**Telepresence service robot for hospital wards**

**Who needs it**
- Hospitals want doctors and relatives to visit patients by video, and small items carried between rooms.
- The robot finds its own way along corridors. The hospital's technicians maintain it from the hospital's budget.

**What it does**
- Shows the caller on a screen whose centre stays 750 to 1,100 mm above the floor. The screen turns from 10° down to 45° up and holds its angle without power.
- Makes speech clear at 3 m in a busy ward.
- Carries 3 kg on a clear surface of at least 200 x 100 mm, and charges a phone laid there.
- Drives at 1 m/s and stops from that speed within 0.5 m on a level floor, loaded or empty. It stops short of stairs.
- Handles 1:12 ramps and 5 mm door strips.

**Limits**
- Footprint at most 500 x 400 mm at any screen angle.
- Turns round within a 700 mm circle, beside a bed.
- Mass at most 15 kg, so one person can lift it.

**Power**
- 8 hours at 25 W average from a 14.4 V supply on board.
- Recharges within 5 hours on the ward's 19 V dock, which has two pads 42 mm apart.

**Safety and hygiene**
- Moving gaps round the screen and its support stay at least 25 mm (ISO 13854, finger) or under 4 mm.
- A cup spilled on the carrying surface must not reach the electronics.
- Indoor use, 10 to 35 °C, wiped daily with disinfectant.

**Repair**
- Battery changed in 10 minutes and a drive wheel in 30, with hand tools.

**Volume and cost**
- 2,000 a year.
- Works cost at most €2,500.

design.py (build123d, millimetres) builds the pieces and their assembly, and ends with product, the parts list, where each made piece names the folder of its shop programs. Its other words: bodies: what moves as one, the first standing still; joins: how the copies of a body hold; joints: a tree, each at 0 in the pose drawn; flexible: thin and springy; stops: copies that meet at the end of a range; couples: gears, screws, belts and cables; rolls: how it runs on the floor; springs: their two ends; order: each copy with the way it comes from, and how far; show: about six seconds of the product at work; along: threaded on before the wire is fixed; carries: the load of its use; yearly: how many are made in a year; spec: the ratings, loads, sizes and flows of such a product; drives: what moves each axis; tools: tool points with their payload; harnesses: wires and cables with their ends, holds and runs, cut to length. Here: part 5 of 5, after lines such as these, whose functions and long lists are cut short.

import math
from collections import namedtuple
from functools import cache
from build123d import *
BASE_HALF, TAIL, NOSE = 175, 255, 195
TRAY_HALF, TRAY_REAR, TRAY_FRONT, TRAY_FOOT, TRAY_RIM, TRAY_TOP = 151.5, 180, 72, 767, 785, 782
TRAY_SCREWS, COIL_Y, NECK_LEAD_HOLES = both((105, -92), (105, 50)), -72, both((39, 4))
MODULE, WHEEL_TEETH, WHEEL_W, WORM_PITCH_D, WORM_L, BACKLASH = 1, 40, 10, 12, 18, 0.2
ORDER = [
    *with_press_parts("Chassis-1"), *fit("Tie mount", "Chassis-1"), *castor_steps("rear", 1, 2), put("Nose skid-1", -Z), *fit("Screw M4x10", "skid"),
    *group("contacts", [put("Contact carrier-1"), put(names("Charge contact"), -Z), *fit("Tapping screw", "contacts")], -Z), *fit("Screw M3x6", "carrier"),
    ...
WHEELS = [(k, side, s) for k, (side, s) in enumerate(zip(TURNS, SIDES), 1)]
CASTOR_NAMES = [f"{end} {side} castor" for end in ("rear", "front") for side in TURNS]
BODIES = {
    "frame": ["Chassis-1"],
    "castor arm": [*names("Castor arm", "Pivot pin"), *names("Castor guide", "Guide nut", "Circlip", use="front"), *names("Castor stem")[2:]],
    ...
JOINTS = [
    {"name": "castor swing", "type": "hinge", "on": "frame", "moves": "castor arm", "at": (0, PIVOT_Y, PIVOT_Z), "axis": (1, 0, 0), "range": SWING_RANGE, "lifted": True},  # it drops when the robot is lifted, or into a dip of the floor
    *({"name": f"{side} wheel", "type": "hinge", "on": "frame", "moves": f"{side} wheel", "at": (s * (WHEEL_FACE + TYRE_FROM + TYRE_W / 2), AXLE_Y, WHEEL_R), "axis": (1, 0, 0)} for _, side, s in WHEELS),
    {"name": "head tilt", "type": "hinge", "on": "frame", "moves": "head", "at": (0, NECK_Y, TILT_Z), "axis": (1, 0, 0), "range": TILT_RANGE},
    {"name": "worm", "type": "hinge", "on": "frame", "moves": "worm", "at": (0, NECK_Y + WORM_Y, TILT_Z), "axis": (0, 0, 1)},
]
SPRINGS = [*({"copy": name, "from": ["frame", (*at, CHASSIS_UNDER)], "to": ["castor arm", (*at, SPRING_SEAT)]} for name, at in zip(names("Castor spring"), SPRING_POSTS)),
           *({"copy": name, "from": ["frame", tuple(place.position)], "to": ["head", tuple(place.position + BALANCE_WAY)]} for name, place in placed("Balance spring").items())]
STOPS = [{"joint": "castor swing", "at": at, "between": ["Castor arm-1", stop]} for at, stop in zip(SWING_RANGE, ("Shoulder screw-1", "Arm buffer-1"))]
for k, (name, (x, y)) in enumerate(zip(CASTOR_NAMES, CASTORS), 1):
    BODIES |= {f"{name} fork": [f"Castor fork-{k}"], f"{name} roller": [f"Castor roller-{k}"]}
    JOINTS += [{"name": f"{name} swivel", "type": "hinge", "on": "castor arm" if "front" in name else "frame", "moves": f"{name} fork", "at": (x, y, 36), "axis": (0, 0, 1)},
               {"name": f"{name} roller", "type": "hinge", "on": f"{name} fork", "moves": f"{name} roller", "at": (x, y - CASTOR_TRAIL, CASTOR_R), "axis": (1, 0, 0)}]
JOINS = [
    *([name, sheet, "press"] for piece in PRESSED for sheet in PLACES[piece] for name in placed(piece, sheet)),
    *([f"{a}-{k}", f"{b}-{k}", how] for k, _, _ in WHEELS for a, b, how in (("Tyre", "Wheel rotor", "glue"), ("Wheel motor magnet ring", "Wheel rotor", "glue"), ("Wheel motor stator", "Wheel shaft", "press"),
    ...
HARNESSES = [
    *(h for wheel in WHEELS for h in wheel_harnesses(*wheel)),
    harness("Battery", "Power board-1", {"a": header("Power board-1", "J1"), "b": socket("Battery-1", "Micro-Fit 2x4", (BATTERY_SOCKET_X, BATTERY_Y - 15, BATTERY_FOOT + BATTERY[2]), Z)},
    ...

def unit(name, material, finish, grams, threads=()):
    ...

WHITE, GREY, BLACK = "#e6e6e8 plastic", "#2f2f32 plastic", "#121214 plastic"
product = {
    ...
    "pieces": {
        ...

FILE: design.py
        "Spring pin": unit("slotted spring pin ISO 8752 3x10", "spring steel", "blackened steel", 0.3),
        "Pinch screw": {"bought": "ISO4762 M4x22"},
        "Motor screw": {"bought": "ISO10642 M3x12"},
        "Stop pin": {"bought": "ISO2338 6x16"},
        "Stop buffer": unit("polyurethane buffer sleeve 10x10 for a 6 mm pin", "TPU", "black rubber", 0.6),
        "Arm buffer": unit("polyurethane buffer sleeve 13x13 for an 8 mm pin", "TPU", "black rubber", 1.3),
        "Rubber cup": unit("rubber cup for a grille peg 3x7x7", "rubber EPDM", "black rubber", 0.3),
        "Screw plug": unit("rubber blanking plug 7x2.5", "silicone", "black rubber", 0.1),
        "Blanking plug": unit("rubber blanking plug 9x2.5", "silicone", WHITE, 0.2),
        "Gap pad": unit("self-adhesive thermal gap pad 40x60x6", "silicone", "#8a93a8 plastic", 30),
        "Board spacer": unit("nylon spacer 3.2x6x8", "PA6", WHITE, 0.2),
        "Nylon washer": {"bought": "NYLON M2"},
        "Circlip": {"bought": "DIN6799 6"},
        "Press nut M4": {"bought": "CLINCH M4"},
        "Press nut M5": {"bought": "CLINCH M5"},
        "Standoff": {"bought": "STANDOFF M3x8"},
        "Long standoff": {"bought": "STANDOFF M3x18"},
        "Wheel bolt": {"bought": "ISO4762 M4x55"},
        "Cover screw": {"bought": "ISO7380 M2.5x8"},
        "Encoder screw": {"bought": "ISO7045 M2x5"},
        "Screw M3x6": {"bought": "ISO7045 M3x6"},
        "Screw M3x8": {"bought": "ISO7045 M3x8"},
        "Screw M3x12": {"bought": "ISO4762 M3x12"},
        "Screw M3x14": {"bought": "ISO7045 M3x14"},
        "Screw M4x8": {"bought": "ISO7380 M4x8"},
        "Screw M4x10": {"bought": "ISO7380 M4x10"},
        "Screw M5x10": {"bought": "ISO7380 M5x10"},
        "Screw M5x16": {"bought": "ISO7380 M5x16"},
        "Tapping screw": {"bought": "TAPPING 2.9x9.5"},
    },
    "bodies": BODIES,
    "joins": JOINS,
    "joints": JOINTS,
    "stops": STOPS,
    "springs": SPRINGS,
    "couples": [{"follows": "worm", "drive": "head tilt", "ratio": WHEEL_TEETH, "between": ["Worm-1", "Worm wheel-1"]}],
    "drives": [*({"joint": f"{side} wheel", "by": [f"Wheel motor stator-{k}", f"Wheel motor magnet ring-{k}"], "rated": 1, "peak": 3, "speed": 882, "brake": False} for k, side, _ in WHEELS),
               {"joint": "head tilt", "by": ["Tilt motor-1", "Tilt motor shaft-1"], "rated": 1.8, "peak": 3, "speed": 60, "brake": False}],  # 0.11 N m at 410 rpm, through 40:1 at 41 %
    "rolls": {"along": (0, 1, 0), "wheels": [*([f"{side} wheel", f"Tyre-{k}"] for k, side, _ in WHEELS), *([f"{name} roller", f"Castor roller-{k}"] for k, name in enumerate(CASTOR_NAMES, 1))]},
    "tools": [{"on": "Tray-1", "at": (0, COIL_Y, TRAY_TOP), "payload_kg": 3}],
    "carries": [{"on": ["Tray-1"], "newtons": 30}],
    "harnesses": HARNESSES,
    "order": ORDER,
    "show": [{"move": {"roll": 700}, "seconds": 1.8}, {"move": {"head tilt": 45}, "seconds": 1.2}, {"move": {"head tilt": -10}, "seconds": 1.4}, {"move": {"head tilt": 20}, "seconds": 0.8},
             {"move": {"roll": 0, "head tilt": 0}, "seconds": 1.8}],
    "spec": {"size": (TAIL + NOSE, 2 * BASE_HALF, 1000), "grams": 12000, "volts": 14.4, "watts": 25, "run_hours": 8},
}
